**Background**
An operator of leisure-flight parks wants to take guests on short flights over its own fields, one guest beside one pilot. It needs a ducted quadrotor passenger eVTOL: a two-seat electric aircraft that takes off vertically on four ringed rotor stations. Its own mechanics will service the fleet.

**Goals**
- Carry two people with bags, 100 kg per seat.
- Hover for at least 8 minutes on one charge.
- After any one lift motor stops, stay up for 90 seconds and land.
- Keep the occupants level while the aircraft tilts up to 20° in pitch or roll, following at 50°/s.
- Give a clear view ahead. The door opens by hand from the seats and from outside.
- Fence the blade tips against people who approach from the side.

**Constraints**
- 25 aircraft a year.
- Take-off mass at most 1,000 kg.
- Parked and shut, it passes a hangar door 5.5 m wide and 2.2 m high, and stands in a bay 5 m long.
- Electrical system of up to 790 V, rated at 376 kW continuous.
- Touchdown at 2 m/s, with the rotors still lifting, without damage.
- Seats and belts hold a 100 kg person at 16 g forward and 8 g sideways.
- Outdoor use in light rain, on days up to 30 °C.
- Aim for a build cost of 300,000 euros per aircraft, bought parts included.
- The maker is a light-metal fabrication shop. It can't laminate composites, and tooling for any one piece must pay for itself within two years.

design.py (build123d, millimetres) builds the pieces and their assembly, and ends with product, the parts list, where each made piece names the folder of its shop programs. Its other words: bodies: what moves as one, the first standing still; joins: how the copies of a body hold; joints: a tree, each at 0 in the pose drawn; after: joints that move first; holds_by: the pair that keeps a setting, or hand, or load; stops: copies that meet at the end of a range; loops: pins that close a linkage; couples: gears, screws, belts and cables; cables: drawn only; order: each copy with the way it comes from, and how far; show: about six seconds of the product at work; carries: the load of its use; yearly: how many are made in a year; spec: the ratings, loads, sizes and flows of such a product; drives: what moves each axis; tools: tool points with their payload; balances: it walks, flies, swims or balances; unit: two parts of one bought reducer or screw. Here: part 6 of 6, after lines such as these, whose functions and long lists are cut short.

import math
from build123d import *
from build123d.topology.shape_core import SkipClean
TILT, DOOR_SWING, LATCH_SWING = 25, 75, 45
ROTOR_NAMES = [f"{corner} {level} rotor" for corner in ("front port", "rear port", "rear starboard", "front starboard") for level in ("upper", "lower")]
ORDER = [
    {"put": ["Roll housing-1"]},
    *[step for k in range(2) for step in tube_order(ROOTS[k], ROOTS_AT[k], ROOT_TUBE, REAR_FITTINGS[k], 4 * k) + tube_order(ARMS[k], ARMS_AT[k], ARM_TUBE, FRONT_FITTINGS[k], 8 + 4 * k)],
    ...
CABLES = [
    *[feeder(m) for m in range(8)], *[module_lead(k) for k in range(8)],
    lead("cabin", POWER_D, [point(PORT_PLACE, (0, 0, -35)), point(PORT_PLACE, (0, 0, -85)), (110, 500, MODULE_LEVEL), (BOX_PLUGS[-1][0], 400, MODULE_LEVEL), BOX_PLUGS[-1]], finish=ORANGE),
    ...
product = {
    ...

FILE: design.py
    # Rails
    #   790 V: eight modules of 500 to 790 V, each through its own fuse and contactor in the contactor box to one inverter: 45 A in hover, and 90 to 141 A when a partner has failed.
    #          Converter A hangs by fuses and diodes on the four upper motors' channels, converter B on the lower ones'.
    #          The charge socket is dead behind its own two contactors, one in each pole. They close only when its pilot contact (4 mm lead) reports a locked plug, and the lock lets go
    #          only when they have opened; while the pilot sees a plug, both stop channels keep the inverters disarmed.
    #   28 V:  three sources, each with its own 8 mm lead and plugs to the contactor box: converter A (43 A) to half A, converter B to half B, and the backup battery to both, through fuses and diodes.
    #          Each half alone runs a computer, an attitude unit, its bus and all inverters' logic; fans and lights hang on both. One lost lead, plug or unit stops no rotor, and shows as a warning.
    #          The converters also charge the battery and, by way of its fused outlet, feed the gimbal amplifier. The key closes the battery's master relay; parked, nothing draws on it.
    #   5 V:   made on each flight computer (stick, buses, 3.3 V for controller and gyro); each encoder board gets it from its inverter or from the gimbal amplifier, never the 790 V.
    #   The 790 V floats and is watched by the insulation monitor. Cases are bolted to bare metal, and the feeders' screens bond cabin, frame and hubs to the charge socket's earth.
    # Loads
    #   8 lift motors: the inverter under each (220 A peak), on three 8 mm pins; 2.5 mm lead from its encoder board. Wound for the empty pack, a motor gives 2750 rpm and 230 N m at 500 V with 195 A.
    #          Feeder 13 mm = 2 x 10 mm2 in thin-wall PTFE for 260 C, with a 28 V pair and a CAN pair of each half in their gaps, and a screen. It parts at a plug in the hanging loop.
    #   4 light strips: 28 V output of the upper inverter, 5 mm lead through a side spoke. Tail beacon: 2 mm lead from the roll encoder board. 3 fans: 3 mm leads from the box.
    #   Roll and pitch motors: gimbal amplifier (60 A peak each); 8 mm cable of 3 x 4 mm2 and the wires of the Hall sensors, by which it commutates; that of the roll axis by way of the box.
    #          Their output encoders (RS-422) and brakes: its inputs and brake outputs, 5 mm cable.
    #   Buses: CAN A and CAN B are separate, each with its hub in the box, which cuts off a faulty branch. Computers, inverters and amplifier are on both.
    #          Two attitude units on the rotors' frame, one on each bus (4 mm leads), fly the craft; the gyros in the cabin only level it. Navigation unit: 5 mm lead, 28 V and CAN.
    #   Stick: one channel to each computer. Display: 5 mm lead from the second computer.
    #   Door switch: 3 mm lead to the second computer. On the ground neither computer arms the inverters until it is closed; in flight an open switch or lead only shows as a warning.
    #   Key and stop: two channels, A and B, each with its own fuse, lead and contacts. The contactors latch: a lost supply, lead or contact leaves them closed, and shows as a warning.
    #          They and the master relay open only on a pulse, when both channels ask for it. On the ground the stop button alone does that; in flight it takes the key too.
    #          Either channel alone takes the gimbal amplifier's torque off, and the brakes close. Each computer reads a further contact of the key.
    "cables": CABLES,
    "order": ORDER,
    "show": [
        {"move": {"release": LATCH_SWING}, "seconds": 0.3}, *[{"move": {"door": swing, "roll": 0, "pitch": 0}, "seconds": 0.9} for swing in (DOOR_SWING, 0)], {"move": {"release": 0}, "seconds": 0.3},
        {"light": True, "seconds": 0.2},
        *[{"move": {**{name: 720 * (k + 1) for name in ROTOR_NAMES}, "roll": roll, "pitch": pitch, "climb": climb, "stick.tilt": 0.6 * roll, "stick.lean": 0.6 * pitch}, "seconds": 0.9, "steady": True}
          for k, (roll, pitch, climb) in enumerate(((0, -20, 12), (20, 0, 0), (-20, 20, 0), (0, 0, 0)))],
    ],
    "spec": {"grams": 600000, "volts": 790, "watts": 376000},
}
